**Hand-over after site visit: two-station pallet nailing gantry**

The buyer is an integrator fitting the gantry into one customer's pallet shop, where frames are now nailed and stacked by hand. One operator lays loose wood into one station while the gantry nails at the other. Finished frames must be taken off and stacked automatically. We expect six machines a year.

**The work**
- Frame 1,616 x 1,093 mm: four rails, 35 x 25 mm, under four boards 19 mm thick, two of them 89 mm wide and two 60 mm. That makes 16 crossings.
- A standard frame weighs about 6 kg. Unloading is rated at 15 kg, for wet or heavier wood.
- 16-gauge staples, 25 mm crown, 38 mm legs. Each crown must land wholly on its 35 mm rail.
- All 16 crossings stapled within 8 s.
- Two stacks of 25 standard frames, leaving at the rear for a forklift.

**The operator**
- Wood is loaded between 400 and 1,700 mm above the floor, with no more than 600 mm of forward reach.
- No gate to open for loading, and no moving tool within reach.
- Stop circuits in two channels. A stop must not drop any work.

**The site**
- Floor space 7.5 m wide and 9.3 m deep. Total mass up to 3.6 t.
- Indoors, with wood dust everywhere.
- 400 V three-phase, 3.5 kW for our own drives and controls. Bought units with their own controller get a separate feed. Air at 6 bar. Both come from the left wall.
- The base is set down by forklift, forks up to 150 x 50 mm.

**Our shop**
We build special machines from cut, welded and machined metal. Our mill takes 700 mm; one larger weldment per machine can go out for milling. The deburring tumbler takes 300 mm.

---

**A table that can be loaded standing up**

A level table puts the far rail 1.1 m from the operator, against 600 mm allowed. A vertical one lets loose wood fall out before it is clamped. I lean the table at 70°, with its lower edge at 450 mm. The wood then lies between about 510 and 1,550 mm above the floor, the reach is about 430 mm, and a third of its weight (cos 70° = 0.34) still presses it on the table.

The two stations sit side by side, 2,970 mm between centres, on a 5,400 x 1,300 mm table of slotted aluminium profile with plywood panels.

**How many tools for 8 seconds**

One bridge serves both stations, since one is being loaded while the other is nailed. Two tools, one over each of two neighbouring boards, need two bridge positions. Each position takes four 0.5 s strokes and 1,018 mm of travel at 500 mm/s. With the 1,298 mm bridge move, that is 9.5 s before any ramps. It fails.

Four tools, two on each flank, each serve only two rails. A position then takes 1.0 s of strokes and 0.41 s of travel, and the frame takes 2 x 1.41 + 1.38 = 4.2 s. Ramps and firing have 3.8 s left.

The flanks' tools stand 240 mm apart and the boards 258 mm, so each staple lands 9 mm off its board's centre. Even on a 60 mm board that leaves 21 mm to the edge.

**A bridge that its own tools try to lift**

Each tool is pressed down by a 32 mm cylinder: 804 mm² x 0.6 MPa = 480 N. Four give 1,920 N. The bridge, about 275 kg, presses on the table with only 275 x 9.81 x 0.34 = 920 N. Wheels on a track would lift, so I use size 25 profile rails with sealed ball blocks, which hold both ways and keep dust out.

The bridge is a welded S235 box, 200 x 150 mm, on a 12 mm deck. With about 1,700 cm⁴ over 1,530 mm, all four tools at mid-span bend it some 0.04 mm.

A drive at one beam only would push 950 N at 765 mm from the middle. That is 727 N·m, or about 1.45 kN sideways on each of the four blocks, which stand 250 mm apart on their rails, and the far end would lag. So one motor drives a pinion on each beam through toothed belts and a cross shaft. A 1 kW servo with a 10:1 reducer gives 3.18 x 10 / 0.03 = 1,060 N, about 950 N after losses, at 940 mm/s. If the drive fails at full speed, the bridge brings 0.5 x 275 x 0.94² = 121 J plus 40 J of peak thrust. The two shock absorbers at each end take 272 J.

**Straight rails on beams we cannot mill**

The beams are 5,500 mm long and our mill takes 700 mm. Each beam therefore gets a plain tapped pad and eight milled risers of 660 mm, set level on screws and bedded in 2 mm of epoxy. The bridge is the one weldment that goes out: its rail seats and truck seats are milled after welding.

**Placing a 25 mm crown on a 35 mm rail**

Only 5 mm is left on each side. Each tool travels up the slope on size 20 rails with a 20 x 10 ball screw. A braked 400 W servo at 1.27 N·m gives about 700 N, and a head of some 20 kg needs 20 x 9.81 x 0.94 = 184 N. The pressing cylinder only pushes; a separate ball guide takes the tool's tilting load.

The wood must sit as accurately. Sixteen small cylinders press the rails against stop bars with 265 N each, and four more pull the inner boards against their stops. Stop, rail and clamp share one steel plate, so the clamping force stays within it.

**Getting the frame out and onto either stack**

The frame must rise over the upper beam, turn from 70° to level, and go to either of two stacks 3.5 m apart. A linear portal would need long axes plus a tilting one, all designed for six machines a year. I buy a six-axis arm for 50 kg with 2,538 mm reach and stand it on an 800 mm pedestal behind the table.

The stop bars have 5° of draft, and two ejectors tip the frame out by 4.9°, so the gripper meets its top rail squarely. The jaw closes with 900 N at 3 bar. When the frame lies level, two 25 mm aluminium pins bear its second rail. At 15 kg each carries about 207 N at 322 mm, or 46 MPa at the tapped root.

The wrist is the tight spot. With a 100 mm cylinder the gripper would weigh 31 kg and ask 31 x 9.81 x 0.27 = 82 N·m, and a level 15 kg frame asks 15 x 9.81 x 0.875 = 129 N·m. Together that would be 211 N·m against 205 N·m rated. So the jaw has a 63 mm cylinder at higher pressure, which brings the gripper down to 24 kg, for 64 + 129 = 193 N·m. That is only 6% under the rating, so the arm's load diagram must still confirm it. The grip, 900 N at 101 mm from the cylinder's axis, bends its two 25 mm guide rods with 30 MPa; the maker's load table must confirm their bearings.

Each stack lies on two 10B roller chains turned by one 0.25 kW gearmotor, with 810 N at the chains. Twenty-five standard frames ask 25 x 6 x 9.81 x 0.3 = 440 N.

**Making six a year**

Nothing pays for tooling at this number. Plates and sheet are laser-cut and bent, tubes and profiles sawn, housings and gripper jaws milled from 6061, shafts turned. Pieces over 300 mm do not fit the tumbler, so most of them are drawn with their free edges broken 0.2 or 0.3 mm, which is brushed by hand. The base has two 180 x 70 x 5 mm tubes across it, which leave 170 x 60 mm for the forks.

Rails, racks, ball screws, staplers, cylinders, servos, valves, fence and safety devices are bought.

**Lines, stops and the open front**

The cabinet stands outside the left fence, near the supplies. One wide energy chain behind the upper beam feeds the bridge, and four small ones feed the heads.

A scanner watches both loading places. Its field before a station is off only while the bridge is proven to be at the other station and the arm is out of that side. A stop brakes the five servos, then removes torque and sets their brakes. Clamps and gripper take their air ahead of the dump valve, and check valves hold the tools up.

**Assembly and service**

Base first, levelled and anchored; then risers, rails and racks, then table and fixtures. The bridge is built on a bench and set on its blocks; then come the arm, the fence, the stack stands and the cabinet. The heads' servos come out through windows in the bridge's end plates. Staples are laid into open-topped cassettes, eight strips each.

**Check against the brief**

- 16 crossings in 8 s: 4.2 s of strokes and travel; ramps and firing to be tested.
- Crown on the rail: 5 mm a side; to be tested on a trial frame.
- Loading height and reach: met, about 510 to 1,550 mm within 400 to 1,700 mm, and 430 of 600 mm.
- 15 kg unloading: the sums fit, 39 of 50 kg and 193 of 205 N·m at the wrist with the frame level. The load tables of the arm and the gripper's cylinder must still confirm them.
- Stacks of 25: the guide posts leave room for 29 and the chains have the force. The arm's path to the top is to be tested. With 15 kg frames the chains' rated force moves only 18, which I accept, since the brief asks for 25 standard frames.
- Floor space: met, 6.72 x 8.37 m of 7.5 x 9.3 m.
- Mass: estimated at 3.2 t; to be weighed.
- 3.5 kW: bridge 0.89, heads 1.40, conveyors 0.29 and controls 0.24 make 2.82 kW before losses. At full rating, motors and controls come to 1.0 + 1.6 + 0.5 + 0.24 = 3.34 kW before motor and drive losses, so the controller must keep the bridge and the heads from driving at once; to be measured. The arm's controller has its own feed.
- 6 bar air: met for the cylinders, each sized at 6 bar or less. The staplers' pressure and air use aren't shown; they must be checked against the maker's data.
- Forks: met, 170 x 60 mm for 150 x 50 mm, with the forks set 1,068 mm between centres.
- Dust: the ball guides are sealed, but racks and ball screws lie open; life to be tested. The cabinet's louvres are open too and need filter mats, which aren't in the model yet.
- No gate, no tool within reach, two-channel stop, no dropped work: provided for, to be proven at commissioning. Only the zones in its controller keep the arm off the cell and its own gripper, so they need proving too.

design.py (build123d, millimetres) builds the pieces and their assembly, and ends with product, the parts list, where each made piece names the folder of its shop programs. Its other words: bodies: what moves as one, the first standing still; joins: how the copies of a body hold; joints: a tree, each at 0 in the pose drawn; stops: copies that meet at the end of a range; loops: pins that close a linkage; couples: gears, screws, belts and cables; cables: drawn only; order: each copy with the way it comes from, and how far; show: about six seconds of the product at work; stands: false if it is held, hung or bolted down; mounted: what a wall, door or bench holds; yearly: how many are made in a year; spec: the ratings, loads, sizes and flows of such a product; drives: what moves each axis; tools: tool points with their payload. Part 1 of 7:

FILE: design.py
"""Two-station pallet nailing gantry with its unloading arm, stack stands and guards.

On the table, x runs along it, y up its slope and z out of its face.
"""

import math
from collections import defaultdict
from contextlib import contextmanager

from build123d import *


# Metric screws: coarse pitch, clearance hole, head diameter of ISO 4762, key size
PITCH = {4: 0.7, 5: 0.8, 6: 1.0, 8: 1.25, 10: 1.5, 12: 1.75, 16: 2.0, 20: 2.5}
CLEAR = {4: 4.5, 5: 5.5, 6: 6.6, 8: 9, 10: 11, 12: 13.5, 16: 17.5, 20: 22}
CAP_HEAD = {4: 7, 5: 8.5, 6: 10, 8: 13, 10: 16, 12: 18, 16: 24, 20: 30}
CAP_KEY = {4: 3, 5: 4, 6: 5, 8: 6, 10: 8, 12: 10, 16: 14, 20: 17}
BUTTON_HEAD = {5: (9.5, 2.75, 3), 6: (10.5, 3.3, 4), 8: (14, 4.4, 5), 10: (17.5, 5.5, 6)}  # ISO 7380: across, high, key
PLAY, LEAD_IN = 0.05, 0.5  # a side, in bought guides and cylinders; the chamfer on a seat
EDGE_BREAK, THIN_BREAK = 0.3, 0.2  # on the free cut edges of plates and of thin sheet that are too large for the tumbler

# Table
SLOPE, EDGE_Z = 70, 450
TABLE_L, TABLE_W = 5400, 1300
MID = TABLE_W / 2
GRID, TABLE_T = 45, 90
SLOT_MOUTH, SLOT_LIP, SLOT_ROOM, SLOT_DEPTH, CORE_D = 10, 4.5, 20, 13, 8.5  # slot 10, for M8 T-nuts
POST_PITCH = (TABLE_L - 2 * GRID) / 4
POST_X = [k * POST_PITCH for k in range(-2, 3)]
BAY_X = [x + POST_PITCH / 2 for x in POST_X[:-1]]
BAY_L, BAY_H = POST_PITCH - 2 * GRID, (TABLE_W - 3 * GRID) / 2
BAY_Y = [GRID + BAY_H / 2, TABLE_W - GRID - BAY_H / 2]
PANEL_T, PANEL_GAP, PANEL_NOTCH, PANEL_HOLE, ROUTER_R, PILOT_D = 18, 6, (886, 38), 85, 8, 3
TAB_T, TAB_W, TAB_FOOT, TAB_SCREW = 3, 35, 42, 28
SIDE_TAB_Y, FOOT_TAB_X = 85, 500
CORNER_LEG, CORNER_HOLE = 42, GRID / 2

# Base
BEAM_TUBE, BEAM_L, BEAM_OUT = (100, 100, 5), 5500, 762
BASE_TUBE, FORK_TUBE, STUB_TUBE = (70, 70, 4), (180, 70, 5), (50, 50, 3)
TUBE = BASE_TUBE[0]
CLEAT_LEG, CLEAT_T, CLEAT_L, CLEAT_HOLE = 50, 5, 160, 58
CLEAT_GAP, SETTING_Z = 6, 40  # the table clears the angles' roots and the weldment's error, and stands on setting bolts
SEAT_Z = -TABLE_T - CLEAT_T
BEAM_FACE = SEAT_Z + BEAM_TUBE[1]
SLOPE_TUBE_L = 2 * BEAM_OUT + BEAM_TUBE[0]
TRESTLE_PITCH = 1068
TRESTLE_X = [(k - 2.5) * TRESTLE_PITCH for k in range(6)]
SOLE_T, SOLE_L, SOLE_W, SOLE_Y = 12, 1510, 300, (165, 1150)
FLOOR_Y, FORK_Y, BASE_REAR, TIE_Y = -10, 55, 1300, (400, 1135)
PROP_Y, LEAN = (-100, 1050), 90 - SLOPE
LUG_L, LUG_W, LUG_T, LUG_HOLE, LUG_Z, LUG_Y = 65, 56, 10, 38, 55, (55, 1220)
ANCHOR_TAB, ANCHOR_HOLE, ANCHOR_Y = (190, 110, SOLE_T), 120, 115
TOE_L, TOE_Y = 5 * TRESTLE_PITCH + TUBE, 107  # the bar that shuts the gap under the lower beam
VENT_D = 6
BASE_EARTH, BRIDGE_EARTH, PEDESTAL_EARTH, PLATE_EARTH = (-690, 60), (70, 150), (-350, -200), (300, -420)  # M6 earth studs

# X guides and racks
PAD_L, PAD_W, PAD_T, CHOCK_T = 5490, 70, 10, 2
RISER_L, RISER_W, RISER_T, RISER_COUNT = 660, 40, 16, 8  # in lengths that the mill takes
RISER_X = [(k - (RISER_COUNT - 1) / 2) * RISER_L for k in range(RISER_COUNT)]
LEDGE, LEVELLING_X = (10, 4), 270  # the edge that a rail is laid against
SEAT, SEAT_SPARE = 2, 2  # how deep seats are milled after welding, and the room on their free side
PAD_Z = BEAM_FACE + PAD_T + CHOCK_T
RAIL_Z = PAD_Z + RISER_T
RAIL_25, RAIL_20 = (23, 22, 7, 11, 9), (20, 17.5, 6, 9.5, 8.5)  # profile rails: wide, high, hole, counterbore and its depth
BLOCK_25, BLOCK_20 = (84, 48, 40, 35, 35, 6, 8), (77, 44, 30, 36, 32, 5, 6)  # ball blocks: long, wide, high, hole pattern, thread and its depth
RAIL_PITCH, X_RAIL_L = 60, 5320
MODULE, PINION_TEETH, RACK_TEETH, BACKLASH = 2, 30, 846, 0.15
RACK_W, RACK_HOLE_Z, RACK_PITCH, RACK_SINK = 24, 8, RISER_L / 3, 7
RACK_L = RACK_TEETH * math.pi * MODULE
RACK_Y, RAIL_BESIDE = (-125, 1405), 37
RISER_BESIDE = (RACK_W + RISER_W) / 2
PINION_R = MODULE * PINION_TEETH / 2
PINION_Z = PAD_Z + RACK_W - MODULE + PINION_R
X_TRAVEL, BRIDGE_X = 2450, 1140
STOP_X, STOP_L, STOP_H, STOP_FOOT, STOP_HOLES = X_RAIL_L / 2 + 2, 80, 80, (50, 34), (12, 36)
BUFFER_D, BUFFER_PITCH, BUFFER_L, BUFFER_STROKE, BUFFER_CAP = 25, 1.5, 110, 25, (22, 10)
CAM, CAM_TRIP, STATION_CAM = (150, 20, 4), 100, (860, 2640)  # the bridge brakes from full speed in 80
TRACK_Z = {-1: -45, 1: -15}  # of the left and the right safety sensor

# Bridge
BRIDGE_L, BRIDGE_W, DECK_Z, DECK_T = 1640, 370, 438, 12
BRIDGE_END = MID - BRIDGE_L / 2
DECK_TOP = DECK_Z + DECK_T
BOX_W, BOX_TOP, WALL_T, FRONT_T = 200, 600, 5, 6
WALL_H = BOX_TOP - FRONT_T - DECK_TOP
LIP_W, LIP_H = 20, 25
WINDOW_W, WINDOW_R, WINDOWS = 106, 22, [(-62, 250), (385, 620), (1066, 1385)]
RIB_Y, RIB_HOLE = (320, 980), (150, 100)
LEG_GAP, LEG_T, LEG_SIDE_T, LEG_TOP = 110, 8, 6, 368
TRUCK_Z, TRUCK_T, TRUCK_IN, BLOCK_X = RAIL_Z + BLOCK_25[2] - SEAT, 12, 65, 125
WEB_BOTTOM, PLATE_BOTTOM, TONGUE_W, HEAD_PLATE_REAR, SHOULDER = 10, 0, 142, -60, 520
FINGER_T, FINGER_GAP, BELT_COVER_Z, BELT_COVER_SCREWS = 3, 4, (335, DECK_Z - 3), [(x, 350) for x in (-155, -45, 45, 155)]  # guards round pinions and belts
END_SCREW_X, TRUCK_SCREW_X, TRUCK_SCREW_Z, DOWEL, DOWEL_HOLE = (25, 175), (-45, 45), 7, (5, 16), 10
MOTOR_GAP, PLUG_NOTCH = 3, (56, 28)  # the Y motors come out through windows in the end plates
DRAIN_D, DRAIN_Y = 9, (-640, -200, 200, 640)
CABLE_HOLE_D, CABLE_HOLE_X, CABLE_HOLE_Y, WALL_SLOT = 22, 58, -140, (260, 60)
GREASE_HOLE, GREASE_DECK, GREASE_Z, BUNDLE_Z, BUNDLE_SCREWS = 7, (52, -95), 125, 210, 84
DASH, DASH_Y, DASH_HOLES = (196, 320, 6), 780, (160, 302)
ISLAND, ISLAND_AT, ISLAND_HOLES = (110, 260, 68), (32, 795), (90, 244)
TANK_D, TANK_L, TANK_X, TANK_Y, TANK_FEET = 100, 400, -35, 1210, (63, 200)
SENSOR_TAB, SENSOR_Y, SENSOR_GAP, SENSOR_L, LIMIT_X = (34, 36, 6), 60, 2, 82, 160
CAN_D, CAN_H, CAN_AT = 80, 50, (95, -10)

# X drive
SHAFT_D, COLLAR_D, KEY_W, KEY_SINK, KEY_L = 20, 26, 6, 3.5, 24  # keys to DIN 6885 A
K5 = 0.01  # what a ground bearing seat has over its size
BELT_PITCH, PULLEY_TEETH, PULLEY_W, PULLEY_D, FLANGE_D, BELT_W, BELT_T = 8, 28, 28, 70, 75, 20, 3.5  # 8MGT
BELT_SLACK = 8  # a leg belt goes on loose, and its roller takes this up
LEG_BELT_C, MOTOR_BELT_C = [(length - PULLEY_TEETH * BELT_PITCH) / 2 for length in (880 - BELT_SLACK, 480)]
ROLLER_D, ROLLER_W, ROLLER_HUB, ROLLER_OFF, ROLLER_AT, ECCENTRIC = 62, 24, 30, 3, (120, 35), 6  # its place is taken from the pinion
REDUCER_SLOT, DRAW_AT = 2, 10  # the reducer slides so far each way, and a screw draws its belt tight
CROSS_Z = PINION_Z + LEG_BELT_C
X_MOTOR_Z = CROSS_Z + MOTOR_BELT_C
BEARING_6004, BEARING_6001 = (20, 27, 42, 12), (12, 17.1, 28, 8)  # bore, inner ring, outside, wide
CUP_D, CUP_L, CUP_PCD, CUP_LIP, CUP_FLOAT = 72, 17, 57, 35, 0.5
SETTING_HOLE, WASHER = {5: 7}, {5: (5.3, 10, 1), 6: (6.4, 12, 1.6)}  # the cups shift in wide holes, which sets the mesh; ISO 7089
PINION_L, PINION_HUB, SPACER_BORE = 28, 40, 20.2
PULLEY_BESIDE = RACK_W / 2 - PINION_L - PULLEY_W / 2
RACK_IN_LEG = RACK_Y[0] - BRIDGE_END
SPACER_L = LEG_T + RACK_IN_LEG + PULLEY_BESIDE - PULLEY_W / 2
MOTOR_PULLEY_Y = -217
CROSS_TUBE, STUB_COLLAR, STUB_SPIGOT = (30, 5), 25, (19.7, 30)
CROSS_SEATS = [y + PULLEY_BESIDE + side * PULLEY_W / 2 for y, side in zip(RACK_Y, (1, -1))]  # the pulleys stop on these shoulders
CROSS_Y = (-236, TABLE_W - BRIDGE_END + LEG_T + BEARING_6004[3])
X_FLANGE, X_PILOT, X_PCD, REDUCER_L, X_MOTOR_L = 80, 60, 90, 150, 150
GUARD_T, GUARD_DEPTH, GUARD_LOW = 2, 100, 220
GUARD_HALF = [(130, GUARD_LOW), (130, 400), (38, 597), (0, 597)]
GUARD_POSTS, POST_TUBE = [(-95, 260), (95, 260), (0, 578)], (12, 2.5)

# Y axes
Y_X, Y_RAIL_BESIDE, Y_DROP, Y_RAIL_L = 100, 55, 32, 1300
Y_SEAT = DECK_Z + SEAT
Y_Z = Y_SEAT - Y_DROP
Y_FLANGE, Y_PILOT, Y_PCD, Y_SHAFT, Y_SHAFT_L, Y_MOTOR_L, Y_FACE = 60, 50, 70, 14, 30, 120, -47  # 400 W servo, 60 flange
HOUSING_W, HOUSING_L, HOUSING_ROOM, HOUSING_STEP, HOUSING_LIP, PILOT_DEPTH = 62, 71, 38, 50, 24, 4
HOUSING_HOLES, HOUSING_SINK, KEY_WINDOW, WINDOW_FLOOR = [(x, y) for x in (-24.5, 24.5) for y in (22, 50)], 12, (20, 34, 33), 5
COVER_T, COVER_HOLE, COVER_SCREWS = 4, 23, 50
COUPLING_D, COUPLING_L, COUPLING_Y, CLAMP_OFF = 32, 30, 18, 10.5
SCREW_D, SCREW_LEAD, SCREW_END, SCREW_END_D = 20, 10, 36, 10
NUT_D, NUT_L, NUT_FLANGE, NUT_FLATS, NUT_FLANGE_T, NUT_PCD = 36, 46, 58, 44, 10, 47  # DIN 69051 nut, 20 x 10
RING_D, RING_L, MIDDLE_L, DISTANCE_RING = 32, 8, 20, (22, 28.05, 3)
CARRIAGE_W, CARRIAGE_L, CARRIAGE_Z, SADDLE_W, SADDLE_TOP, BLOCK_GRIP = 156, 82, 372, 64, 26, 10.5
HANGER_SCREW_Y = 32
Y_LOW = Y_FACE + HOUSING_L + COVER_T + RING_L + NUT_L - CARRIAGE_L / 2
Y_HIGH = MID - MIDDLE_L / 2 - RING_L - CARRIAGE_L / 2

# Heads: x outward from the bridge's middle, z from the carriage's underside
HANGER_T, HANGER_W, HANGER_IN, HANGER_OUT, HANGER_DROP = 6, 116, 30, 228, 196
HANGER_PATH = [(HANGER_IN - HANGER_T / 2, -HANGER_DROP), (HANGER_IN - HANGER_T / 2, -HANGER_T / 2), (HANGER_OUT, -HANGER_T / 2)]
LIFT_T, LIFT_TOP, LIFT_L, LIFT_STROKE, LIFT_PLATE, LIFT_Y, LIFT_BORE, LIFT_ROD, END_CAP = 44, -14, 128, 80, -158, 31, 32, 12, 14
LIFT_X = HANGER_IN + LIFT_T / 2
LIFT_SCREWS = [(y, z) for y in (LIFT_Y - 12, LIFT_Y + 12) for z in (LIFT_TOP - END_CAP / 2, LIFT_TOP - LIFT_L + END_CAP / 2)]
LIFT_RAIL_L, LIFT_RAIL_AT, LIFT_BLOCK_Z, LIFT_PAD = 180, (-35, -106), -60, (50, 44, 20)
NOSE_X, NOSE_Z, TOOL_H, TOOL_R, CAP_SCREW_Y, SIDE_SCREW_Z = 120, -205, 181, 35, 20, (105, 140)
CRADLE_T, CRADLE_W, TONGUE_RELIEF = 5, HANGER_W, 6
CRADLE_PATH = [(LIFT_X - 14, LIFT_PLATE - CRADLE_T / 2), (NOSE_X - TOOL_R - CRADLE_T / 2, LIFT_PLATE - CRADLE_T / 2),
               (NOSE_X - TOOL_R - CRADLE_T / 2, NOSE_Z + TOOL_H + CRADLE_T / 2), (NOSE_X + 30, NOSE_Z + TOOL_H + CRADLE_T / 2)]
FEED_W, FEED_Z, FEED_END, PUSHER_L, HANDLE_AT = 30, (28, 72), 290, 145, (80, 125)
CASSETTE_X, CASSETTE_W, CASSETTE_T, CASSETTE_TOP, CASSETTE_SCREWS, CASSETTE_SCREW_Z, FLAP_SHORT = 203, 134, 2, 540, 44, 50, 70
CASSETTE_PATH = [(-CASSETTE_W / 2, 14), (-CASSETTE_W / 2, 1), (CASSETTE_W / 2, 1), (CASSETTE_W / 2, 38.4), (CASSETTE_W / 2 - 22, 38.4)]
SHOE = (104, 160, 6)
STRIPS, STRIP_COUNT, FOLLOWER = (124, 38, 25), 8, (126, 30, 35)  # a strip of staples: long, leg, crown
FOLLOWER_SLOT, FOLLOWER_PIN, FOLLOWER_TOP, REEL, REEL_Z = 8.5, (8, 12), 460, (40, 14), 56

# Energy chains: wide, high, bend radius of the centre line, pitch, side wall, foot
SMALL_CHAIN, BIG_CHAIN = (50, 30, 120, 36, 4, 6), (190, 40, 100, 62.5, 8, 12)
CHAIN_X, CHAIN_FIXED, CHAIN_BEND, YOKE_T, COMB_L = 135, 420, 32, 4, 18
BRACKET_T, BRACKET_R, BRACKET_Y, BRACKET_W, BRACKET_IN, BRACKET_OUT, BRACKET_HEEL = 8, 12, 85, 50, 186, 245, -36
BRACKET_TOP = DECK_TOP + 2 * SMALL_CHAIN[2] + SMALL_CHAIN[1] + YOKE_T - CARRIAGE_Z
BRACKET_PATH = [(BRACKET_IN, BRACKET_T / 2), (BRACKET_OUT, BRACKET_T / 2), (BRACKET_OUT, BRACKET_TOP + BRACKET_T / 2), (164, BRACKET_TOP + BRACKET_T / 2)]
BRACKET_SCREWS, YOKE_SCREW_X = [(207, -22), (207, 22)], (178, 203)
TROUGH_Y, TROUGH_Z, TROUGH_T, TROUGH_W, TROUGH_H, TROUGH_FROM = 780, 1564, 2, 210, 60, -2750
TROUGH_PATH = [(-TROUGH_W / 2, TROUGH_H), (-TROUGH_W / 2, -TROUGH_T / 2), (TROUGH_W / 2, -TROUGH_T / 2), (TROUGH_W / 2, TROUGH_H)]
X_BEND, X_FIXED, X_TOWED, ANCHOR_SCREWS = -950, -100, 1060, 80
TOW_T, TOW_W, TOW_FOOT, TOW_L, TOW_SCREW_Z, TOW_HOLES = 8, 40, 85, 320, (-20, 10), 60
TOW_PATH = [(-TOW_FOOT * math.cos(math.radians(LEAN)), TOW_FOOT * math.sin(math.radians(LEAN))), (0, 0), (TOW_L, 0)]

# Fixtures: x outward from a station's middle
STATION_X, UPRIGHT_X, UPRIGHT, UPRIGHT_L = 1485, (380, 830), 40, 1340
ROW_T, BAR, BAR_END, BAR_SCREW_X, BAR_DRAFT = 8, 22, 805, 715, 5
ROW_Z = UPRIGHT + ROW_T
ROWS = [(62, 1), (268, 1), (935, -1), (1115, -1)]  # each rail's stop face, and the side on which its clamp stands
ROW_W, ROW_TAB, CLAMP_X = 55, (155, 56, 130), 650
RAIL_WOOD, BOARD_T, BOARDS, WOOD_PLAY = (35, 25), 19, [(520, 89), (778, 60)], 4
FRAME_L = 2 * UPRIGHT_X[1] - UPRIGHT - WOOD_PLAY
FRAME_Y = (ROWS[0][0] - BAR, ROWS[-1][0] + BAR - WOOD_PLAY)
FRAME_T = RAIL_WOOD[1] + BOARD_T
CLAMP_L, CLAMP_D, CLAMP_H, CLAMP_ROD, CLAMP_NOSE = 80, 30, 16, 10, 73
CLAMP_STROKE, CLAMP_SPARE = 25, 5  # up to the wood, and what is left to press with
CLAMP_FEET = [(-20, 12), (20, 68)]
JAW = (40, 12, 22)
END_STOP_T, END_STOP_H, END_STOP_X, END_SCREWS = 6, 44, (410, 790), [430 + 100 * k for k in range(4)]
BOARD_Y, BOARD_PLATE, BOARD_STOP, PULL_NOSE, EYE_AT = 599, (-84, 28), (30, 50, 42), 600, (690, -58)
EYE_HOLES, EYE_Z, EYE_L = 30, 32, (-55, 50)
RED_JAW = (12, 136, 40, 48, 36)  # face bar: thick, long, high; hub: long, wide
HOLD_T, HOLD_W, HOLD_FOOT, HOLD_KNOB = 4, 30, 92, 66
DATUM, DATUM_HOLES = (76, 40, 6), 40
GUIDE_Y, GUIDE_T, GUIDE_W, GUIDE_GAP = (467, 800), 3, 44, 18
GUIDE_PATH = [(14, GUIDE_T / 2), (-21.5, GUIDE_T / 2), (-21.5 + 30 * math.cos(math.radians(60)), GUIDE_T / 2 + 30 * math.sin(math.radians(60)))]
MANIFOLD_Y, MANIFOLD_PORTS, MANIFOLD_SCREW = (363, 552), (-14, 0, 14, 28, 42), -30
EJECTOR, EJECTOR_X, EJECTOR_ROW, EJECTOR_HOLES = (48, 108), 690, 2, 34  # two cylinders behind a rail tip the frame out for the gripper
EJECTOR_BORE, EJECTOR_ROD, EJECTOR_TIP, EJECTOR_STROKE, EJECTOR_SINK = 32, 16, 10, 75, 65

# Arm, a bought 50 kg handling arm with 2,538 reach
ARM_AT, PEDESTAL_H = (100, 2050), 800
SHOULDER_OUT, SHOULDER_UP, LOWER_ARM, ELBOW_UP, FOREARM, WRIST = 145, 540, 1150, 210, 1225, 175
POSE = (-6, -50, -32.5, 17.5, -20, -16.5)
SHOULDER_REDUCER, ELBOW_REDUCER = (325, 88), (238, 80)  # cycloidal, rated 4,900 and 1,600 N m
ARM_DRIVES = [(18.6, 150, 180), (35, 150, 175), (11.5, 150, 175), (1.9, 120, 250), (1.9, 120, 250), (1.9, 80, 350)]  # motor's N m, ratio, degrees a second
ARM_RANGES = [(-180, 180), (-90, 135), (-80, 200), (-360, 360), (-125, 125), (-360, 360)]
LOWER_ROWS = [(0, -108, 54, 120), (160, -118, 54, 118), (330, -128, 50, 112), (590, -141, 12, 102), (780, -170, -48, 98), (950, -222, -74, 100), (1050, -232, -78, 102), (1150, -234, -78, 104)]
BALANCER_X, BALANCER_DROP, BALANCER_PIN, BALANCER_D, BALANCER_L = -202, 80, 750, 108, 560
ARM_FOOT, ARM_HOLES, ARM_FOOT_T, ARM_BOX = 520, 440, 35, 300
HARNESS_WAY, HARNESS_IN, HARNESS_X, HARNESS_OUT_Z, FORK_WAY_Z = 44, (-36, 260), 75, 180, 37  # the ways for its motor cables
COLUMN_TUBE, FLOOR_PLATE, TOP_PLATE, FLOOR_HOLES, GUSSET = (400, 400, 10), (800, 20), (560, 25), 700, (170, 300, 10)
FLANGE_PCD, FLANGE_PILOT = 80, 50  # ISO 9409-1-80-6-M8
PILOT_HOLE = 20
FLANGE_DOWEL, FLANGE_DOWEL_AT, FLANGE_DOWEL_IN = (8, 9), (0, -FLANGE_PCD / 2), 8.5  # the blind hole, its place, and the head in it
DOWEL_SHANK, N6 = (6, 9), 0.015  # what the shank has over its size presses it in
DIAMOND_D, DIAMOND_LAND, DIAMOND_ANGLE = 7.99, 1.6, 30  # a g6 head that only clocks, and leaves the centring to the pilot
PILOT_STEPS = (FLANGE_PILOT - 0.08, 5), (PILOT_HOLE - 0.04, 12)  # slip fits in the flange and the plate
FLANGE_OD, STAND_OFF = 100, 35  # so far out, the forearm clears the upper X rail by 13 with the jaws square to the frame

# Gripper: x across, y up, z out of the flange
GRIP_T, GRIP_SINK, GRIP_BAND, GRIP_TAB, GRIP_CORNER = 15, 8, (650, -110, 50), (290, 280), 30
PIN_X, PIN_Y, PIN_D, PIN_L = [145 + 38 * k for k in range(5)], (20, -78), 25, 380
PIN_TIP, PIN_THREAD, JAW_RECESS = (5, 20), 24, (140, 16, 4)
GRIP_CYLINDER, GRIP_Y, GRIP_STROKE, GRIP_SCREWS = (162, 124, 78), 115, 75, [(x, y) for x in (-55, 55) for y in (150, 212)]
UPPER_JAW, UPPER_JAW_Y, JAW_SCREWS = (245, 25, 113), 75, [(-60, 54), (60, 54)]
JAW_NOSE, NOSE_LIP, NOSE_SCREW_X, NOSE_SINK = (35, 30), (40, 12), (-90, -30, 30, 90), 12  # open, the lip stays within the upper pins, so that it clears the stack
LOWER_JAW, LOWER_JAW_Y, LOWER_SCREW_X = (215, 35, 160), -45, (-84, -28, 28, 84)
JAW_PAD, PAD_LEAD, PAD_SCREW_X = (200, 25, 45), (8, 3), (-85, 85)
GRIP_FACE, GRIP_END = LOWER_JAW_Y + JAW_PAD[1], GRIP_T + LOWER_JAW[2]  # a frame's top rail lies on this face up to its end; the second rail lies between the pins
VALVE_AT = (-125, 170)

# Stack stands
SKID_TUBE, SKID_X, SKID_Y, SKID_Z, STRIP = (80, 100, 3), (1060, 2175), (2330, 6420), 929, (30, 6)
CROSS_AT, CROSS_X, STAND_LEG_X = (2500, 3150, 5550), (947, 2680), (2380, 1700, 1000)
CROSS_TOP = SKID_Z - SKID_TUBE[1]
FOOT, FOOT_HOLES = (160, 10), 116
GUIDE_H, BACK_POST_H, SKID_STOP_H = 2250, 2350, 100
FORK_GUIDE = [(0, 0), (-330, 0), (-330, 90), (-170, 90), (-90, 480), (0, 480)]
STACKS = (7, 5)
STACK_Y = SKID_Y[0] + 3 - FRAME_Y[0]

# Stack conveyors: a 10B chain runs on each skid and returns inside it
LINK_PITCH, LINK, LINK_PLATE, ROLLER_SEAT, SPROCKET_TEETH = 15.875, (20, 15), 2.5, 10.2, 19
SPROCKET_R = LINK_PITCH / 2 / math.sin(math.pi / SPROCKET_TEETH)
TOOTH_W, TOOTH_OVER, HUB_D, HUB_L = 9, 3.5, 44, 11
CARRY_Z = SKID_Z + STRIP[1] + LINK[1]
AXLE_Z, AXLE_Y, AXLE_C, AXLE_L = CARRY_Z - LINK[1] / 2 - SPROCKET_R, SKID_Y[0] + 62, 244 * LINK_PITCH, 124
SPROCKET_SLOT, TAKE_UP, SHAFT_HOLE, SKID_END, SKID_STOP_IN = (116, 44), 15, 25, 300, 40
SKID_PAD, BEARING_HOLES, GEARBOX_HOLES, UNIT_FOOT = (170, 56, 10), 90, 136, 11
TAKE_UP_LUG, TAKE_UP_AT = (25, 30, 10), (52, 55)
GEARBOX, CONVEYOR_RPM = (96, 90), 35

# Guards
FENCE_H, FENCE_GAP, FENCE_POST, MESH, WIRE, MESH_FRAME = 2000, 150, 60, 50, 3, 25
FENCE_X, FENCE_IN, FENCE_Y, CENTRE_X = 3240, 2885, (4640, 3560, 2715, 1870, 600), 680
CURTAIN_POST, CURTAIN_POST_H, CURTAIN_X, LOW_FENCE_H = 50, 2100, 745, 820
CURTAIN_Z, CURTAIN_JOINT, CURTAIN_OUT, MUTING_EYES = (CARRY_Z + 5, FENCE_H), 1150, 53, 120  # the lowest beam is just over the chains
WEDGE_NOSE_Y, WEDGE_FOOT_Y, STOP_BOX, STOP_BOX_Z = 100, 320, (70, 60, 110), 1200
POST_ANCHOR, SCANNER, SCANNER_Y, SWITCH_Z = 28, (100, 106, 80), -1450, 950
DIVIDER_Y, CONSOLE_Z, CONSOLE_BAR_L, CONSOLE, HINGE_X = (-790, -1630), 1690, 570, (545, 190, 420), 255
CONSOLE_STRAP, CONSOLE_DROP = (45, 5, 150), 40
SCREEN, SCREEN_Z, BUTTON_D, BUTTON_X, BUTTON_Z = (290, 210), 50, 22, (-200, 0, 200), -140

# Cabinet, outside the left fence
CABINET, CABINET_WALL, CABINET_FEET, CABINET_PLACE = (800, 400, 1400), 1.5, (700, 200), (-3150, 1400)
BACK_PLATE, BACK_HOLES, BACK_OFF, BACK_Z = (740, 1000, 4), (700, 960), 15, 850
BACK_HOLE_D, BACK_WASHER = 9, (6.4, 18, WASHER[6][2])  # wide holes take up the error of the cabinet's welded bosses; ISO 7093
DIN_Z, DIN_L, DIN_SCREW = (1150, 900), 660, 320
DRIVE, DRIVE_X, DRIVE_Z, DRIVE_EARS, RESISTOR_X = (60, 160, 170), [-240 + 100 * k for k in range(5)], 600, 180, 270
AIR_Z, VALVES_X, VALVE_HOLES = 1000, -200, 200

X, Y, Z = Vector(1, 0, 0), Vector(0, 1, 0), Vector(0, 0, 1)
TABLE = Pos(0, 0, EDGE_Z) * Rot(SLOPE, 0, 0)
BRIDGE = TABLE * Pos(BRIDGE_X, 0, 0)
OTHER_END = Pos(0, TABLE_W, 0) * Rot(0, 0, 180)


def span(width, middle=0.0):
    return middle - width / 2, middle + width / 2


def corners(a, b):
    return [(u, v) for u in span(a) for v in span(b)]


def circle_of(count, diameter, first=0.0):
    return [(diameter / 2 * math.cos(math.radians(first + 360 * k / count)), diameter / 2 * math.sin(math.radians(first + 360 * k / count))) for k in range(count)]


def row_of(length, pitch):
    """Even steps about the middle of a length."""
    count = int((length / 2 - 20) // pitch)
    return [k * pitch for k in range(-count, count + 1)]


def holes_along(pitch, count):
    return [(k - (count - 1) / 2) * pitch for k in range(count)]


def spot(frame, *point):
    return (frame * Pos(*point)).position


def heading(frame, way):
    return spot(frame, *way) - frame.position


def facing(point, z_dir, x_dir=None):
    return Plane(Vector(point), x_dir=x_dir, z_dir=z_dir).location


def block(x, y, z, mode=Mode.ADD):
    """A box between limits, in the part that is being built."""
    with Locations((min(x), min(y), min(z))):
        Box(abs(x[1] - x[0]), abs(y[1] - y[0]), abs(z[1] - z[0]), align=Align.MIN, mode=mode)


def boss(d, starts, way, length, mode=Mode.ADD):
    add([Solid.make_cylinder(d / 2, length, Plane(Vector(start), z_dir=way)) for start in starts], mode=mode)


def drill(d, starts, way, depth):
    boss(d, starts, way, depth, Mode.SUBTRACT)


def tap(m, starts, way, depth):
    """Blind threads, with three pitches of core hole under them."""
    drill(m, starts, way, depth)
    drill(round(m - PITCH[m], 1), starts, way, depth + 3 * PITCH[m])


def lead_in(d, mouth, way):
    add(Solid.make_cone(d / 2 + LEAD_IN, d / 2, LEAD_IN, Plane(Vector(mouth), z_dir=way)), mode=Mode.SUBTRACT)


def rims(faces):
    """The edges of these faces' outlines and windows, without those of their screw holes."""
    return [edge for face in faces for wire in face.wires() if wire.length > math.pi * CAP_HEAD[20] for edge in wire.edges()]


def turned(profile, plane=Plane.XZ):
    """The half section through (radius, height) corners."""
    with BuildSketch(plane) as section:
        Polygon(*profile, align=None)
    return section.sketch


def folded(path, thickness, radius=None):
    """Section of a strip whose centre line has these corners in XZ; its inner radius is one thickness, unless given."""
    radius = radius or thickness
    points = [Vector(*p) for p in path]
    ways = [(b - a).normalized() for a, b in zip(points, points[1:])]
    sides = [Z.cross(way) for way in ways]
    mitres = [sides[0], *((a + b) / (1 + a.dot(b)) for a, b in zip(sides, sides[1:])), sides[-1]]
    left, right = ([p + m * side * thickness / 2 for p, m in zip(points, mitres)] for side in (1, -1))
    with BuildSketch(Plane.XZ) as section:
        Polygon(*(tuple(p)[:2] for p in right + left[::-1]), align=None)
        for k in range(1, len(points) - 1):
            inner, outer = (left[k], right[k]) if ways[k - 1].cross(ways[k]).Z > 0 else (right[k], left[k])
            fillet(section.vertices().sort_by_distance(inner)[0], radius)
            fillet(section.vertices().sort_by_distance(outer)[0], radius + thickness)
    return section.sketch


def tube(section, length, start=0, end=0, vent=False, free=()):
    """A hollow section along x from 0, with its mitres; the edges of its free ends, 0 or -1, are broken."""
    w, h, wall = section
    with BuildPart() as part:
        with BuildSketch(Plane.YZ.offset(-w)):
            RectangleRounded(w, h, 2 * wall)
            RectangleRounded(w - 2 * wall, h - 2 * wall, wall, mode=Mode.SUBTRACT)
        extrude(amount=length + 2 * w)
        split(bisect_by=Plane((0, 0, 0), z_dir=X.rotate(Axis.Z, -start)), keep=Keep.TOP)
        split(bisect_by=Plane((length, 0, 0), z_dir=X.rotate(Axis.Z, -end)), keep=Keep.BOTTOM)
        if vent:
            drill(VENT_D, [(w, w / 2, 0)], -Y, 2 * wall)
        for k in free:
            chamfer(rims(part.faces().group_by(Axis.X)[k]), EDGE_BREAK)
    return part.part


def slotted(across, deep, module):
    """Section in YZ of a T-slot profile of so many modules each way."""
    w, h = across * module, deep * module
    half = [(SLOT_MOUTH / 2, 0), (SLOT_MOUTH / 2, -SLOT_LIP), (SLOT_ROOM / 2, -SLOT_LIP), (SLOT_ROOM / 2, -7.5), (4.5, -SLOT_DEPTH)]
    with BuildSketch(Plane.YZ) as section:
        RectangleRounded(w, h, 3)
        for turn, count, out in ((0, across, h / 2), (90, deep, w / 2), (180, across, h / 2), (270, deep, w / 2)):
            with Locations(*(Rot(0, 0, turn) * Pos((k - (count - 1) / 2) * module, out) for k in range(count))):
                Polygon(*half[::-1], *((-u, v) for u, v in half), align=None, mode=Mode.SUBTRACT)
        with GridLocations(module, module, across, deep):
            Circle(CORE_D / 2, mode=Mode.SUBTRACT)
        if deep > 1:
            RectangleRounded(w - 8, 19, 3, mode=Mode.SUBTRACT)
        if across > 1:
            RectangleRounded(19, h - 8, 3, mode=Mode.SUBTRACT)
    return section.sketch


def female(m, starts, way, depth, pitch=None):
    """Tapped holes of a bought unit."""
    return [{"male": False, "d": m, "pitch": pitch or PITCH[m], "from": list(Vector(p)), "to": list(Vector(p) + way * depth)} for p in starts]


def male(m, start, way, length, pitch=None):
    return [{**female(m, [start], way, length, pitch)[0], "male": True}]


# ---------------------------------------------------------------- standard parts

def make_cap_screw(m, length):
    with BuildPart() as part:
        revolve(turned([(0, -length), (m / 2 - 0.5, -length), (m / 2, 0.5 - length), (m / 2, 0), (CAP_HEAD[m] / 2, 0), (CAP_HEAD[m] / 2, 0.9 * m), (CAP_HEAD[m] / 2 - 0.1 * m, m), (0, m)]), Axis.Z)
        with BuildSketch(Plane.XY.offset(m)):
            RegularPolygon(CAP_KEY[m] / 2, 6, major_radius=False)
        extrude(amount=-0.55 * m, mode=Mode.SUBTRACT)
    return part.part


def make_button_screw(m, length):
    across, high, key = BUTTON_HEAD[m]
    with BuildPart() as part:
        revolve(turned([(0, -length), (m / 2 - 0.5, -length), (m / 2, 0.5 - length), (m / 2, 0), (across / 2, 0), (across / 2, 0.15 * high), (0.4 * across, 0.6 * high), (0.22 * across, high), (0, high)]), Axis.Z)
        with BuildSketch(Plane.XY.offset(high)):
            RegularPolygon(key / 2, 6, major_radius=False)
        extrude(amount=-0.6 * high, mode=Mode.SUBTRACT)
    return part.part


def make_set_screw():
    with BuildPart() as part:
        boss(5, [(0, 0, 0)], -Z, 12)
        with BuildSketch():
            RegularPolygon(1.25, 6, major_radius=False)
        extrude(amount=-3, mode=Mode.SUBTRACT)
    return part.part


def make_panel_screw():
    with BuildPart() as part:
        revolve(turned([(0, -16), (2.1, -13), (2.1, 0), (4, 0), (4, 1.5), (2.5, 3), (0, 3)]), Axis.Z)
        block(span(4), span(0.9), (1.5, 3), Mode.SUBTRACT)
        block(span(0.9), span(4), (1.5, 3), Mode.SUBTRACT)
    return part.part


def hexagon_bolt(m, length, flats, high):
    with BuildPart() as part:
        with BuildSketch():
            RegularPolygon(flats / 2, 6, major_radius=False)
        extrude(amount=high)
        boss(m, [(0, 0, 0)], -Z, length)
    return part.part


def hexagon_nut(m, flats, high):
    with BuildPart() as part:
        with BuildSketch():
            RegularPolygon(flats / 2, 6, major_radius=False)
            Circle(m / 2, mode=Mode.SUBTRACT)
        extrude(amount=high)
    return part.part


def make_jack_bolt():
    return hexagon_bolt(16, 120, 24, 10)


def make_jack_nut():
    return hexagon_nut(16, 24, 14.8)


def make_setting_bolt():
    return hexagon_bolt(8, 25, 13, 5.3)


def make_setting_nut():
    return hexagon_nut(8, 13, 6.8)


def make_roller_nut():
    with BuildPart() as part:
        add(hexagon_nut(10, 16, 8.4))
        revolve(turned([(5, 8.4), (7.5, 8.4), (6.4, 11.4), (5, 11.4)]), Axis.Z)
    return part.part


def make_buffer_nut():
    return hexagon_nut(BUFFER_D, 32, 8)


def dowel(d, length):
    with BuildPart() as part:
        boss(d, [(0, 0, 0)], Z, length)
        chamfer(part.edges().filter_by(GeomType.CIRCLE), LEAD_IN)
    return part.part


def make_plate_dowel():
    return dowel(*DOWEL)


def make_flange_dowel():
    """A diamond pin: it is pressed in up to its shoulder at z = 0, and its head bears on two lands toward x."""
    shank, length, high, r = (DOWEL_SHANK[0] + N6) / 2, DOWEL_SHANK[1], FLANGE_DOWEL_IN, DIAMOND_D / 2
    waist = DIAMOND_LAND / 2 + r * math.tan(math.radians(DIAMOND_ANGLE))
    half = [(r, -DIAMOND_LAND / 2), (DIAMOND_D, 0), (r, DIAMOND_LAND / 2), (0, waist)]
    with BuildPart() as part:
        revolve(turned([(0, 0), (r, 0), (r, high - 1), (r - 1, high), (0, high)]), Axis.Z)
        with BuildSketch():
            Polygon(*half, *((-x, -y) for x, y in half), align=None)
        extrude(amount=high, mode=Mode.INTERSECT)
        revolve(turned([(0, -length), (shank - LEAD_IN, -length), (shank, LEAD_IN - length), (shank, 0), (0, 0)]), Axis.Z)
    return part.part


def anchor(m, grip):
    """A wedge anchor with its washer and nut; its shank in the concrete is left off."""
    with BuildPart() as part:
        boss(m, [(0, 0, 0)], Z, grip + 1.5 * m)
        boss(2 * m, [(0, 0, grip)], Z, 3)
        with BuildSketch(Plane.XY.offset(grip + 3)):
            RegularPolygon(0.75 * m, 6, major_radius=False)
        extrude(amount=0.8 * m)
    return part.part


def make_base_anchor():
    return anchor(16, SOLE_T)


def make_pedestal_anchor():
    return anchor(20, FLOOR_PLATE[1])


def make_stand_anchor():
    return anchor(12, FOOT[1])


def make_t_nut():
    """Slot 10, M8; z = 0 is the profile's face and x runs along the slot."""
    half = [(4.9, -1.5), (4.9, -SLOT_LIP), (9.6, -SLOT_LIP), (9.6, -7.3), (5.4, -11.5)]
    with BuildPart() as part:
        with BuildSketch(Plane.YZ):
            Polygon(*half[::-1], *((-u, v) for u, v in half), align=None)
        extrude(amount=10, both=True)
        drill(8, [(0, 0, 0)], -Z, SLOT_DEPTH)
    return part.part


def sleeve(inside, outside, width):
    with BuildPart() as part:
        with BuildSketch():
            Circle(outside / 2)
            Circle(inside / 2, mode=Mode.SUBTRACT)
        extrude(amount=width)
    return part.part


def inner_ring(bearing, rows=1):
    return sleeve(bearing[0], bearing[1], rows * bearing[3])


def outer_ring(bearing, rows=1):
    return sleeve(bearing[1] + 2 * PLAY, bearing[2], rows * bearing[3])


def make_cup_washer():
    return sleeve(*WASHER[5])


def make_reducer_washer():
    return sleeve(*WASHER[6])


def make_wide_washer():
    return sleeve(*BACK_WASHER)


def make_earth_stud():
    """An M6 bolt with its toothed washer and ring lug."""
    with BuildPart() as part:
        boss(6, [(0, 0, 0)], -Z, 5)
        boss(14, [(0, 0, 0)], Z, 3)
        with BuildSketch(Plane.XY.offset(3)):
            RegularPolygon(5, 6, major_radius=False)
        extrude(amount=5)
    return part.part


def make_grommet():
    """Its lip lies on z = 0."""
    with BuildPart() as part:
        boss(CABLE_HOLE_D + 0.6, [(0, 0, 0)], -Z, DECK_T)
        boss(CABLE_HOLE_D + 6, [(0, 0, 0)], Z, 2)
        drill(11.2, [(0, 0, 2)], -Z, DECK_T + 2)
    return part.part


def make_slot_grommet():
    with BuildPart() as part:
        for more, depth, mode in ((0.6, -WALL_T, Mode.ADD), (8, 2, Mode.ADD), (-5, -WALL_T, Mode.SUBTRACT), (-5, 2, Mode.SUBTRACT)):
            with BuildSketch():
                SlotOverall(*(size + more for size in WALL_SLOT))
            extrude(amount=depth, mode=mode)
    return part.part


def make_shaft_bearing_inner():
    return inner_ring(BEARING_6004)


def make_shaft_bearing_outer():
    return outer_ring(BEARING_6004)


def make_tail_bearing_inner():
    return inner_ring(BEARING_6001)


def make_tail_bearing_outer():
    return outer_ring(BEARING_6001)


def make_thrust_pair_inner():
    return inner_ring(BEARING_6001, 2)


def make_thrust_pair_outer():
    return outer_ring(BEARING_6001, 2)


def key(length):
    """Lies along z in a shaft on the z axis, on its +x side."""
    with BuildPart() as part:
        with BuildSketch(Plane.YZ.offset(SHAFT_D / 2 - KEY_SINK)):
            SlotOverall(length, KEY_W, rotation=90)
        extrude(amount=KEY_W)
    return part.part


def make_short_key():
    return key(KEY_L)


def make_long_key():
    return key(2 * KEY_L)


def make_sensor():
    """Inductive, M12 x 1, with its plug; the sensing face is at z = 0."""
    with BuildPart() as part:
        boss(12, [(0, 0, 0)], Z, 70)
        boss(9, [(0, 0, 70)], Z, SENSOR_L - 70)
    return part.part


# ---------------------------------------------------------------- base

def prop_of(y):
    """Length and foot of the prop that meets the back of a slope tube at y."""
    top = spot(TABLE, 0, y, SEAT_Z - TUBE)
    length = (top.Z - SOLE_T - TUBE) / math.cos(math.radians(LEAN))
    return length, top.Y + length * math.sin(math.radians(LEAN))


def stub_root():
    """Where a stub under the trough leaves its slope tube."""
    z = TROUGH_Z - TROUGH_T - STUB_TUBE[0] / 2
    back = spot(TABLE, 0, 0, SEAT_Z - TUBE)
    return back.Y + (z - back.Z) * math.tan(math.radians(LEAN)), z


def make_beam():
    return tube(BEAM_TUBE, BEAM_L, free=(0, -1))


def make_floor_tube():
    return tube(BASE_TUBE, BASE_REAR - FLOOR_Y, free=(0, -1))


def make_fork_tube():
    return tube(FORK_TUBE, BASE_REAR - FORK_Y, free=(0, -1))


def make_slope_tube():
    return tube(BASE_TUBE, SLOPE_TUBE_L, free=(0, -1))


def make_front_prop():
    return tube(BASE_TUBE, prop_of(PROP_Y[0])[0], -LEAN, SLOPE - LEAN, vent=True)


def make_rear_prop():
    return tube(BASE_TUBE, prop_of(PROP_Y[1])[0], -LEAN, SLOPE - LEAN, vent=True)


def make_outer_tie():
    return tube(BASE_TUBE, TRESTLE_PITCH - TUBE, vent=True)


def make_inner_tie():
    return tube(BASE_TUBE, TRESTLE_PITCH - (TUBE + FORK_TUBE[0]) / 2, vent=True)


def make_toe_bar():
    return tube(STUB_TUBE, TOE_L, free=(0, -1))


def make_trough_stub():
    return tube(STUB_TUBE, TROUGH_Y + TROUGH_W / 2 - stub_root()[0], LEAN, free=(-1,))


def make_sole_plate():
    with BuildPart() as part:
        with BuildSketch():
            RectangleRounded(SOLE_L, SOLE_W, 20)
            with Locations(*corners(SOLE_L - 70, SOLE_W - 90)):
                Circle(CLEAR[16] / 2, mode=Mode.SUBTRACT)
            with Locations(BASE_EARTH, *((x, 0) for x in span(VALVE_HOLES, VALVES_X))):
                Circle(3, mode=Mode.SUBTRACT)
        extrude(amount=SOLE_T)
        chamfer(rims(part.faces().group_by(Axis.Z)[-1]), EDGE_BREAK)
    return part.part


def make_jack_lug():
    with BuildPart() as part:
        with BuildSketch() as outline:
            Rectangle(LUG_L, LUG_W, align=(Align.MIN, Align.CENTER))
            fillet(outline.vertices().group_by(Axis.X)[-1], 15)
            with Locations((LUG_HOLE, 0)):
                Circle(CLEAR[16] / 2, mode=Mode.SUBTRACT)
        extrude(amount=LUG_T)
    return part.part


def make_anchor_tab():
    with BuildPart() as part:
        with BuildSketch() as outline:
            with Locations((-TUBE / 4, 0)):
                Rectangle(*ANCHOR_TAB[:2], align=(Align.MIN, Align.CENTER))
            chamfer(outline.vertices().group_by(Axis.X)[-1], 30)
            with Locations((ANCHOR_HOLE, 0)):
                Circle(CLEAR[16] / 2, mode=Mode.SUBTRACT)
        extrude(amount=ANCHOR_TAB[2])
    return part.part


def make_cleat():
    """An angle whose upright leg takes a setting bolt; its holes are drilled in line after welding."""
    with BuildPart() as part:
        with BuildSketch(Plane.YZ):
            Polygon((0, 0), (CLEAT_LEG, 0), (CLEAT_LEG, CLEAT_T), (CLEAT_T, CLEAT_T), (CLEAT_T, CLEAT_LEG), (0, CLEAT_LEG), align=None)
        extrude(amount=CLEAT_L / 2, both=True)
        drill(CLEAR[8], [(x, CLEAT_T + CLEAT_GAP + GRID / 2, 0) for x in (-CLEAT_HOLE, CLEAT_HOLE)], Z, CLEAT_T)
        drill(8, [(0, 0, SETTING_Z)], Y, CLEAT_T)
    return part.part


PAD_BESIDE = RISER_BESIDE + (RISER_W - PAD_W) / 2
RISER_SCREWS = holes_along(2 * RAIL_PITCH, 6)  # every second hole of the rail
X_RAIL_SCREWS = [x + u for x in RISER_X for u in RISER_SCREWS]
RACK_SCREWS = holes_along(RACK_PITCH, 3 * RISER_COUNT)
STOP_SCREW_X = [side * (STOP_X + x) for side in (-1, 1) for x in STOP_HOLES]
LEDGE_Y = RAIL_BESIDE - RISER_BESIDE - (RAIL_25[0] + LEDGE[0]) / 2
BUFFER_Z = TRUCK_Z + TRUCK_T / 2 - PAD_Z


def make_rail_pad():
    """Stitch-welded on a beam, and tapped for the screws that hold rail and riser."""
    with BuildPart() as part:
        with BuildSketch():
            Rectangle(PAD_L, PAD_W)
            with Locations(*((x, RAIL_BESIDE - PAD_BESIDE) for x in X_RAIL_SCREWS)):
                Circle(3, mode=Mode.SUBTRACT)
            with Locations(*((x, RISER_BESIDE - PAD_BESIDE) for x in STOP_SCREW_X)):
                Circle(5, mode=Mode.SUBTRACT)
        extrude(amount=PAD_T)
    return part.part


def make_rail_chock():
    """Poured under risers and racks once they are set straight and level, so that they need no machined weldment."""
    with BuildPart() as part:
        with BuildSketch():
            with Locations((0, -RACK_W / 2)):
                Rectangle(PAD_L, RISER_W + RACK_W)
            with Locations(*((x, RAIL_BESIDE - RISER_BESIDE) for x in X_RAIL_SCREWS)):
                Circle(CLEAR[6] / 2, mode=Mode.SUBTRACT)
            with Locations(*((x, 0) for x in STOP_SCREW_X)):
                Circle(CLEAR[10] / 2, mode=Mode.SUBTRACT)
        extrude(amount=CHOCK_T)
    return part.part

def make_rail_riser():
    """Has the rail's milled seat and reference ledge, and the racks on its lower side. Screws in the ledge level it, and come out when the chock has cured."""
    with BuildPart() as part:
        block(span(RISER_L), span(RISER_W), (0, RISER_T))
        block(span(RISER_L), span(LEDGE[0], LEDGE_Y), (RISER_T, RISER_T + LEDGE[1]))
        drill(CLEAR[6], [(x, RAIL_BESIDE - RISER_BESIDE, 0) for x in RISER_SCREWS], Z, RISER_T)
        drill(5, [(x, LEDGE_Y, 0) for x in span(2 * LEVELLING_X)], Z, RISER_T + LEDGE[1])
        tap(6, [(x, -RISER_W / 2, RACK_HOLE_Z) for x in holes_along(RACK_PITCH, 3)], Y, 10)
    return part.part


def make_stop_block():
    """Its foot lies toward the bridge, so that the screws take the blow in tension."""
    with BuildPart() as part:
        block((0, STOP_L), span(RISER_W), (0, STOP_FOOT[1]))
        block((STOP_FOOT[0], STOP_L), span(RISER_W), (0, STOP_H))
        drill(CLEAR[10], [(x, 0, 0) for x in STOP_HOLES], Z, STOP_FOOT[1])
        drill(BUFFER_D, [(STOP_FOOT[0], 0, BUFFER_Z)], X, STOP_L - STOP_FOOT[0])
    return part.part


def make_buffer():
    """A hydraulic shock absorber with its cap's face at z = 0, drawn with its rod out and as one piece."""
    (cap, thick), nose = BUFFER_CAP, BUFFER_CAP[1] + BUFFER_STROKE
    with BuildPart() as part:
        revolve(turned([(0, 0), (0, -nose - BUFFER_L), (BUFFER_D / 2, -nose - BUFFER_L), (BUFFER_D / 2, -nose), (4, -nose), (4, -thick), (cap / 2, -thick), (cap / 2, -1), (cap / 2 - 1, 0)]), Axis.Z)
    return part.part


def make_limit_cam():
    with BuildPart() as part:
        with BuildSketch():
            RectangleRounded(*CAM[:2], 3)
        extrude(amount=CAM[2])
    return part.part


def make_station_cam():
    with BuildPart() as part:
        with BuildSketch():
            RectangleRounded(STATION_CAM[1] - STATION_CAM[0], CAM[1], 3)
        extrude(amount=CAM[2])
        chamfer(rims(part.faces().group_by(Axis.Z)[-1]), EDGE_BREAK)
    return part.part


def trough_as_bent():
    with BuildPart() as part:
        extrude(folded(TROUGH_PATH, TROUGH_T), amount=TRESTLE_PITCH / 2, both=True)
        middle = TROUGH_FROM + 2.5 * TRESTLE_PITCH
        drill(CLEAR[6], [(x, X_FIXED - 20 - middle, 0) for x in span(2 * ANCHOR_SCREWS)], -Z, TROUGH_T)
    return part.part


def make_trough():
    with BuildPart() as part:
        add(trough_as_bent())
        chamfer(rims([*part.faces().group_by(Axis.Z)[-1], *part.faces().filter_by(Plane.XZ)]), THIN_BREAK)
    return part.part


def rail_section(rail, play=0.0):
    w, h = rail[:2]
    half = [(w / 2 + play, 0), (w / 2 + play, 0.3 * h + play), (w / 2 - 3 + play, 0.45 * h + play), (w / 2 - 3 + play, 0.6 * h - play), (w / 2 + play, 0.75 * h - play), (w / 2 + play, h + play)]
    with BuildSketch(Plane.YZ) as section:
        Polygon(*half, *((-u, v) for u, v in half[::-1]), align=None)
    return section.sketch


def profile_rail(rail, length, places=None):
    with BuildPart() as part:
        extrude(rail_section(rail), amount=length / 2, both=True)
        holes = [(x, 0, rail[1]) for x in places or row_of(length, RAIL_PITCH)]
        drill(rail[2], holes, -Z, rail[1])
        drill(rail[3], holes, -Z, rail[4])
    return part.part


def block_holes(sizes):
    return [(x, y, sizes[2]) for x, y in corners(*sizes[3:5])]


def ball_block(sizes, rail):
    length, width, height = sizes[:3]
    with BuildPart() as part:
        block(span(length - 24), span(width), (5.5, height))
        block(span(length), span(width - 2), (5.5, height - 1))  # end caps with their wipers
        extrude(rail_section(rail, PLAY), amount=length, both=True, mode=Mode.SUBTRACT)
        drill(sizes[5], block_holes(sizes), -Z, sizes[6] + 0.5)
    return part.part


def make_x_rail():
    return profile_rail(RAIL_25, X_RAIL_L, holes_along(RAIL_PITCH, RISER_COUNT * RISER_L // RAIL_PITCH))


def make_x_block():
    return ball_block(BLOCK_25, RAIL_25)


def make_y_rail():
    return profile_rail(RAIL_20, Y_RAIL_L)


def make_lift_rail():
    return profile_rail(RAIL_20, LIFT_RAIL_L)


def make_y_block():
    return ball_block(BLOCK_20, RAIL_20)


def make_rack():
    """Three lengths butted with a gauge piece and drawn as one."""
    pitch, slope = math.pi * MODULE, math.tan(math.radians(20))
    root, foot, tip = RACK_W - 2.25 * MODULE, pitch / 4 + 1.25 * MODULE * slope, pitch / 4 - MODULE * slope
    teeth = [((k + 0.5) * pitch - RACK_L / 2 + u, z) for k in range(RACK_TEETH) for u, z in ((-foot, root), (-tip, RACK_W), (tip, RACK_W), (foot, root))]
    holes = [(x, -RACK_W / 2, RACK_HOLE_Z) for x in RACK_SCREWS]
    with BuildPart() as part:
        with BuildSketch(Plane.XZ.offset(-RACK_W / 2)):
            Polygon((-RACK_L / 2, 0), (RACK_L / 2, 0), (RACK_L / 2, root), *teeth[::-1], (-RACK_L / 2, root), align=None)
            with Locations(*((x, z) for x, _, z in holes)):
                Circle(3.5, mode=Mode.SUBTRACT)
        extrude(amount=RACK_W, dir=-Y)
        drill(11, holes, Y, RACK_SINK)
    return part.part


# ---------------------------------------------------------------- table

def make_long_member():
    with BuildPart() as part:
        extrude(slotted(1, 2, GRID), amount=TABLE_L / 2, both=True)
        chamfer(rims(part.faces().filter_by(Plane.YZ)), EDGE_BREAK)
        drill(CLEAR[10], [(x + u, -GRID / 2, GRID / 2) for x in POST_X for u in span(GRID)], Y, GRID)
    return part.part


def make_middle_member():
    with BuildPart() as part:
        extrude(slotted(1, 2, GRID), amount=BAY_L / 2, both=True)
    return part.part


def make_table_post():
    with BuildPart() as part:
        extrude(slotted(2, 2, GRID), amount=MID - GRID, both=True)
        for side in (-1, 1):
            drill(10, [(side * (MID - GRID), y, GRID / 2) for y in span(GRID)], -side * X, 30)
    return part.part


def panel_tabs():
    """Where the tabs sit round a bay: on the profile's face, x toward the panel, z out of the table."""
    sides = [Pos(side * BAY_L / 2, y) * Rot(0, 0, 90 + 90 * side) for side in (-1, 1) for y in span(2 * SIDE_TAB_Y)]
    return sides + [Pos(x, -BAY_H / 2) * Rot(0, 0, 90) for x in span(2 * FOOT_TAB_X)]


def make_panel():
    with BuildPart() as part:
        with BuildSketch():
            Rectangle(BAY_L - 2 * PANEL_GAP, BAY_H - 2 * PANEL_GAP)
            with Locations((0, PANEL_GAP - BAY_H / 2)):
                RectangleRounded(PANEL_NOTCH[0], 2 * PANEL_NOTCH[1], ROUTER_R, mode=Mode.SUBTRACT)
            Circle(PANEL_HOLE / 2, mode=Mode.SUBTRACT)
        extrude(amount=PANEL_T)
        drill(PILOT_D, [spot(tab, TAB_SCREW, 0, 0) for tab in panel_tabs()], Z, 14)  # pilot holes
    return part.part


TAB_PATH = [(TAB_T / 2, TABLE_T - 8), (TAB_T / 2, -TAB_T / 2), (TAB_FOOT, -TAB_T / 2)]
CORNER_PATH = [(TAB_T / 2, CORNER_LEG), (TAB_T / 2, TAB_T / 2), (CORNER_LEG, TAB_T / 2)]


def make_panel_tab():
    with BuildPart() as part:
        extrude(folded(TAB_PATH, TAB_T), amount=TAB_W / 2, both=True)
        drill(CLEAR[8], [(0, 0, 1.5 * GRID)], X, TAB_T)
        drill(CLEAR[4], [(TAB_SCREW, 0, 0)], -Z, TAB_T)
    return part.part


def make_corner_bracket():
    with BuildPart() as part:
        extrude(folded(CORNER_PATH, TAB_T), amount=TAB_W / 2, both=True)
        drill(CLEAR[8], [(0, 0, CORNER_HOLE)], X, TAB_T)
        drill(CLEAR[8], [(CORNER_HOLE, 0, 0)], Z, TAB_T)
    return part.part


# ---------------------------------------------------------------- fixtures

def make_upright():
    with BuildPart() as part:
        extrude(slotted(1, 1, UPRIGHT), amount=UPRIGHT_L / 2, both=True)
        chamfer(rims(part.faces().filter_by(Plane.YZ)), EDGE_BREAK)
    return part.part


def row_screw_y():
    return [y - side * BAR / 2 for y, side in ROWS] + [BOARD_Y]


def make_side_stop():
    with BuildPart() as part:
        extrude(slotted(1, 1, UPRIGHT), amount=UPRIGHT_L / 2, both=True)
        chamfer(rims(part.faces().filter_by(Plane.YZ)), EDGE_BREAK)
        drill(CLEAR[8], [(y - MID, 0, -UPRIGHT / 2) for y in row_screw_y()], Z, UPRIGHT)
    return part.part


def hold_path(height):
    web = UPRIGHT / 2 + HOLD_T / 2 + HOLD_T
    return [(-UPRIGHT / 2 + 2, height + HOLD_T / 2), (web, height + HOLD_T / 2), (web, HOLD_T / 2), (HOLD_FOOT, HOLD_T / 2)]


def hold_down(height):
    """Ties an upright's end to the long member."""
    with BuildPart() as part:
        extrude(folded(hold_path(height), HOLD_T), amount=HOLD_W / 2, both=True)
        drill(CLEAR[8], [(0, 0, height), (HOLD_KNOB, 0, 0)], Z, HOLD_T)
    return part.part


def make_low_hold():
    return hold_down(UPRIGHT)


def make_high_hold():
    return hold_down(ROW_Z + UPRIGHT)


def make_ring_knob():
    with BuildPart() as part:
        revolve(turned([(0, -11 - HOLD_T), (4, -11 - HOLD_T), (4, 0), (8, 0), (8, 14), (17, 20), (17, 28), (11, 28), (9, 21), (0, 21)]), Axis.Z)
    return part.part


def make_star_knob():
    with BuildPart() as part:
        boss(8, [(0, 0, 0)], -Z, 20)
        boss(18, [(0, 0, 0)], Z, 14)
        with BuildSketch(Plane.XY.offset(14)):
            Circle(21)
            with PolarLocations(24, 7):
                Circle(6.5, mode=Mode.SUBTRACT)
        extrude(amount=12)
    return part.part


def make_datum_plate():
    with BuildPart() as part:
        with BuildSketch():
            RectangleRounded(*DATUM[:2], 3)
            with GridLocations(DATUM_HOLES, 0, 2, 1):
                Circle(CLEAR[8] / 2, mode=Mode.SUBTRACT)
        extrude(amount=DATUM[2])
    return part.part


ROW_X = (UPRIGHT_X[0] - UPRIGHT / 2, UPRIGHT_X[1] + UPRIGHT / 2)
EJECTOR_AT = (EJECTOR_X, RAIL_WOOD[0] / 2)
EJECTOR_SCREWS = [(EJECTOR_AT[0] + x, EJECTOR_AT[1] + y) for x, y in corners(EJECTOR_HOLES, EJECTOR_HOLES)[::3]]


def make_row_plate():
    """Either side may be up, and any row may take the ejectors."""
    length, tip, root = ROW_TAB
    with BuildPart() as part:
        with BuildSketch():
            Polygon((ROW_X[0], -BAR), (ROW_X[1], -BAR), (ROW_X[1], ROW_W - BAR / 2), (CLAMP_X + root / 2, ROW_W - BAR / 2), (CLAMP_X + tip / 2, CLAMP_NOSE + 5), (CLAMP_X + tip / 2, length),
                    (CLAMP_X - tip / 2, length), (CLAMP_X - tip / 2, CLAMP_NOSE + 5), (CLAMP_X - root / 2, ROW_W - BAR / 2), (ROW_X[0], ROW_W - BAR / 2), align=None)
            with Locations(*((x, -BAR / 2) for x in UPRIGHT_X)):
                Circle(CLEAR[8] / 2, mode=Mode.SUBTRACT)
            with Locations((BAR_SCREW_X, -BAR / 2)):
                Circle(4, mode=Mode.SUBTRACT)
            with Locations(*((CLAMP_X + x, CLAMP_NOSE + y) for x, y in CLAMP_FEET + [(-u, v) for u, v in CLAMP_FEET]), *EJECTOR_SCREWS):
                Circle(2.5, mode=Mode.SUBTRACT)
            with Locations(EJECTOR_AT):
                Circle(EJECTOR_ROD / 2 + 1, mode=Mode.SUBTRACT)
        extrude(amount=ROW_T / 2, both=True)
        chamfer(rims(part.faces().filter_by(Plane.XY)), EDGE_BREAK)
    return part.part
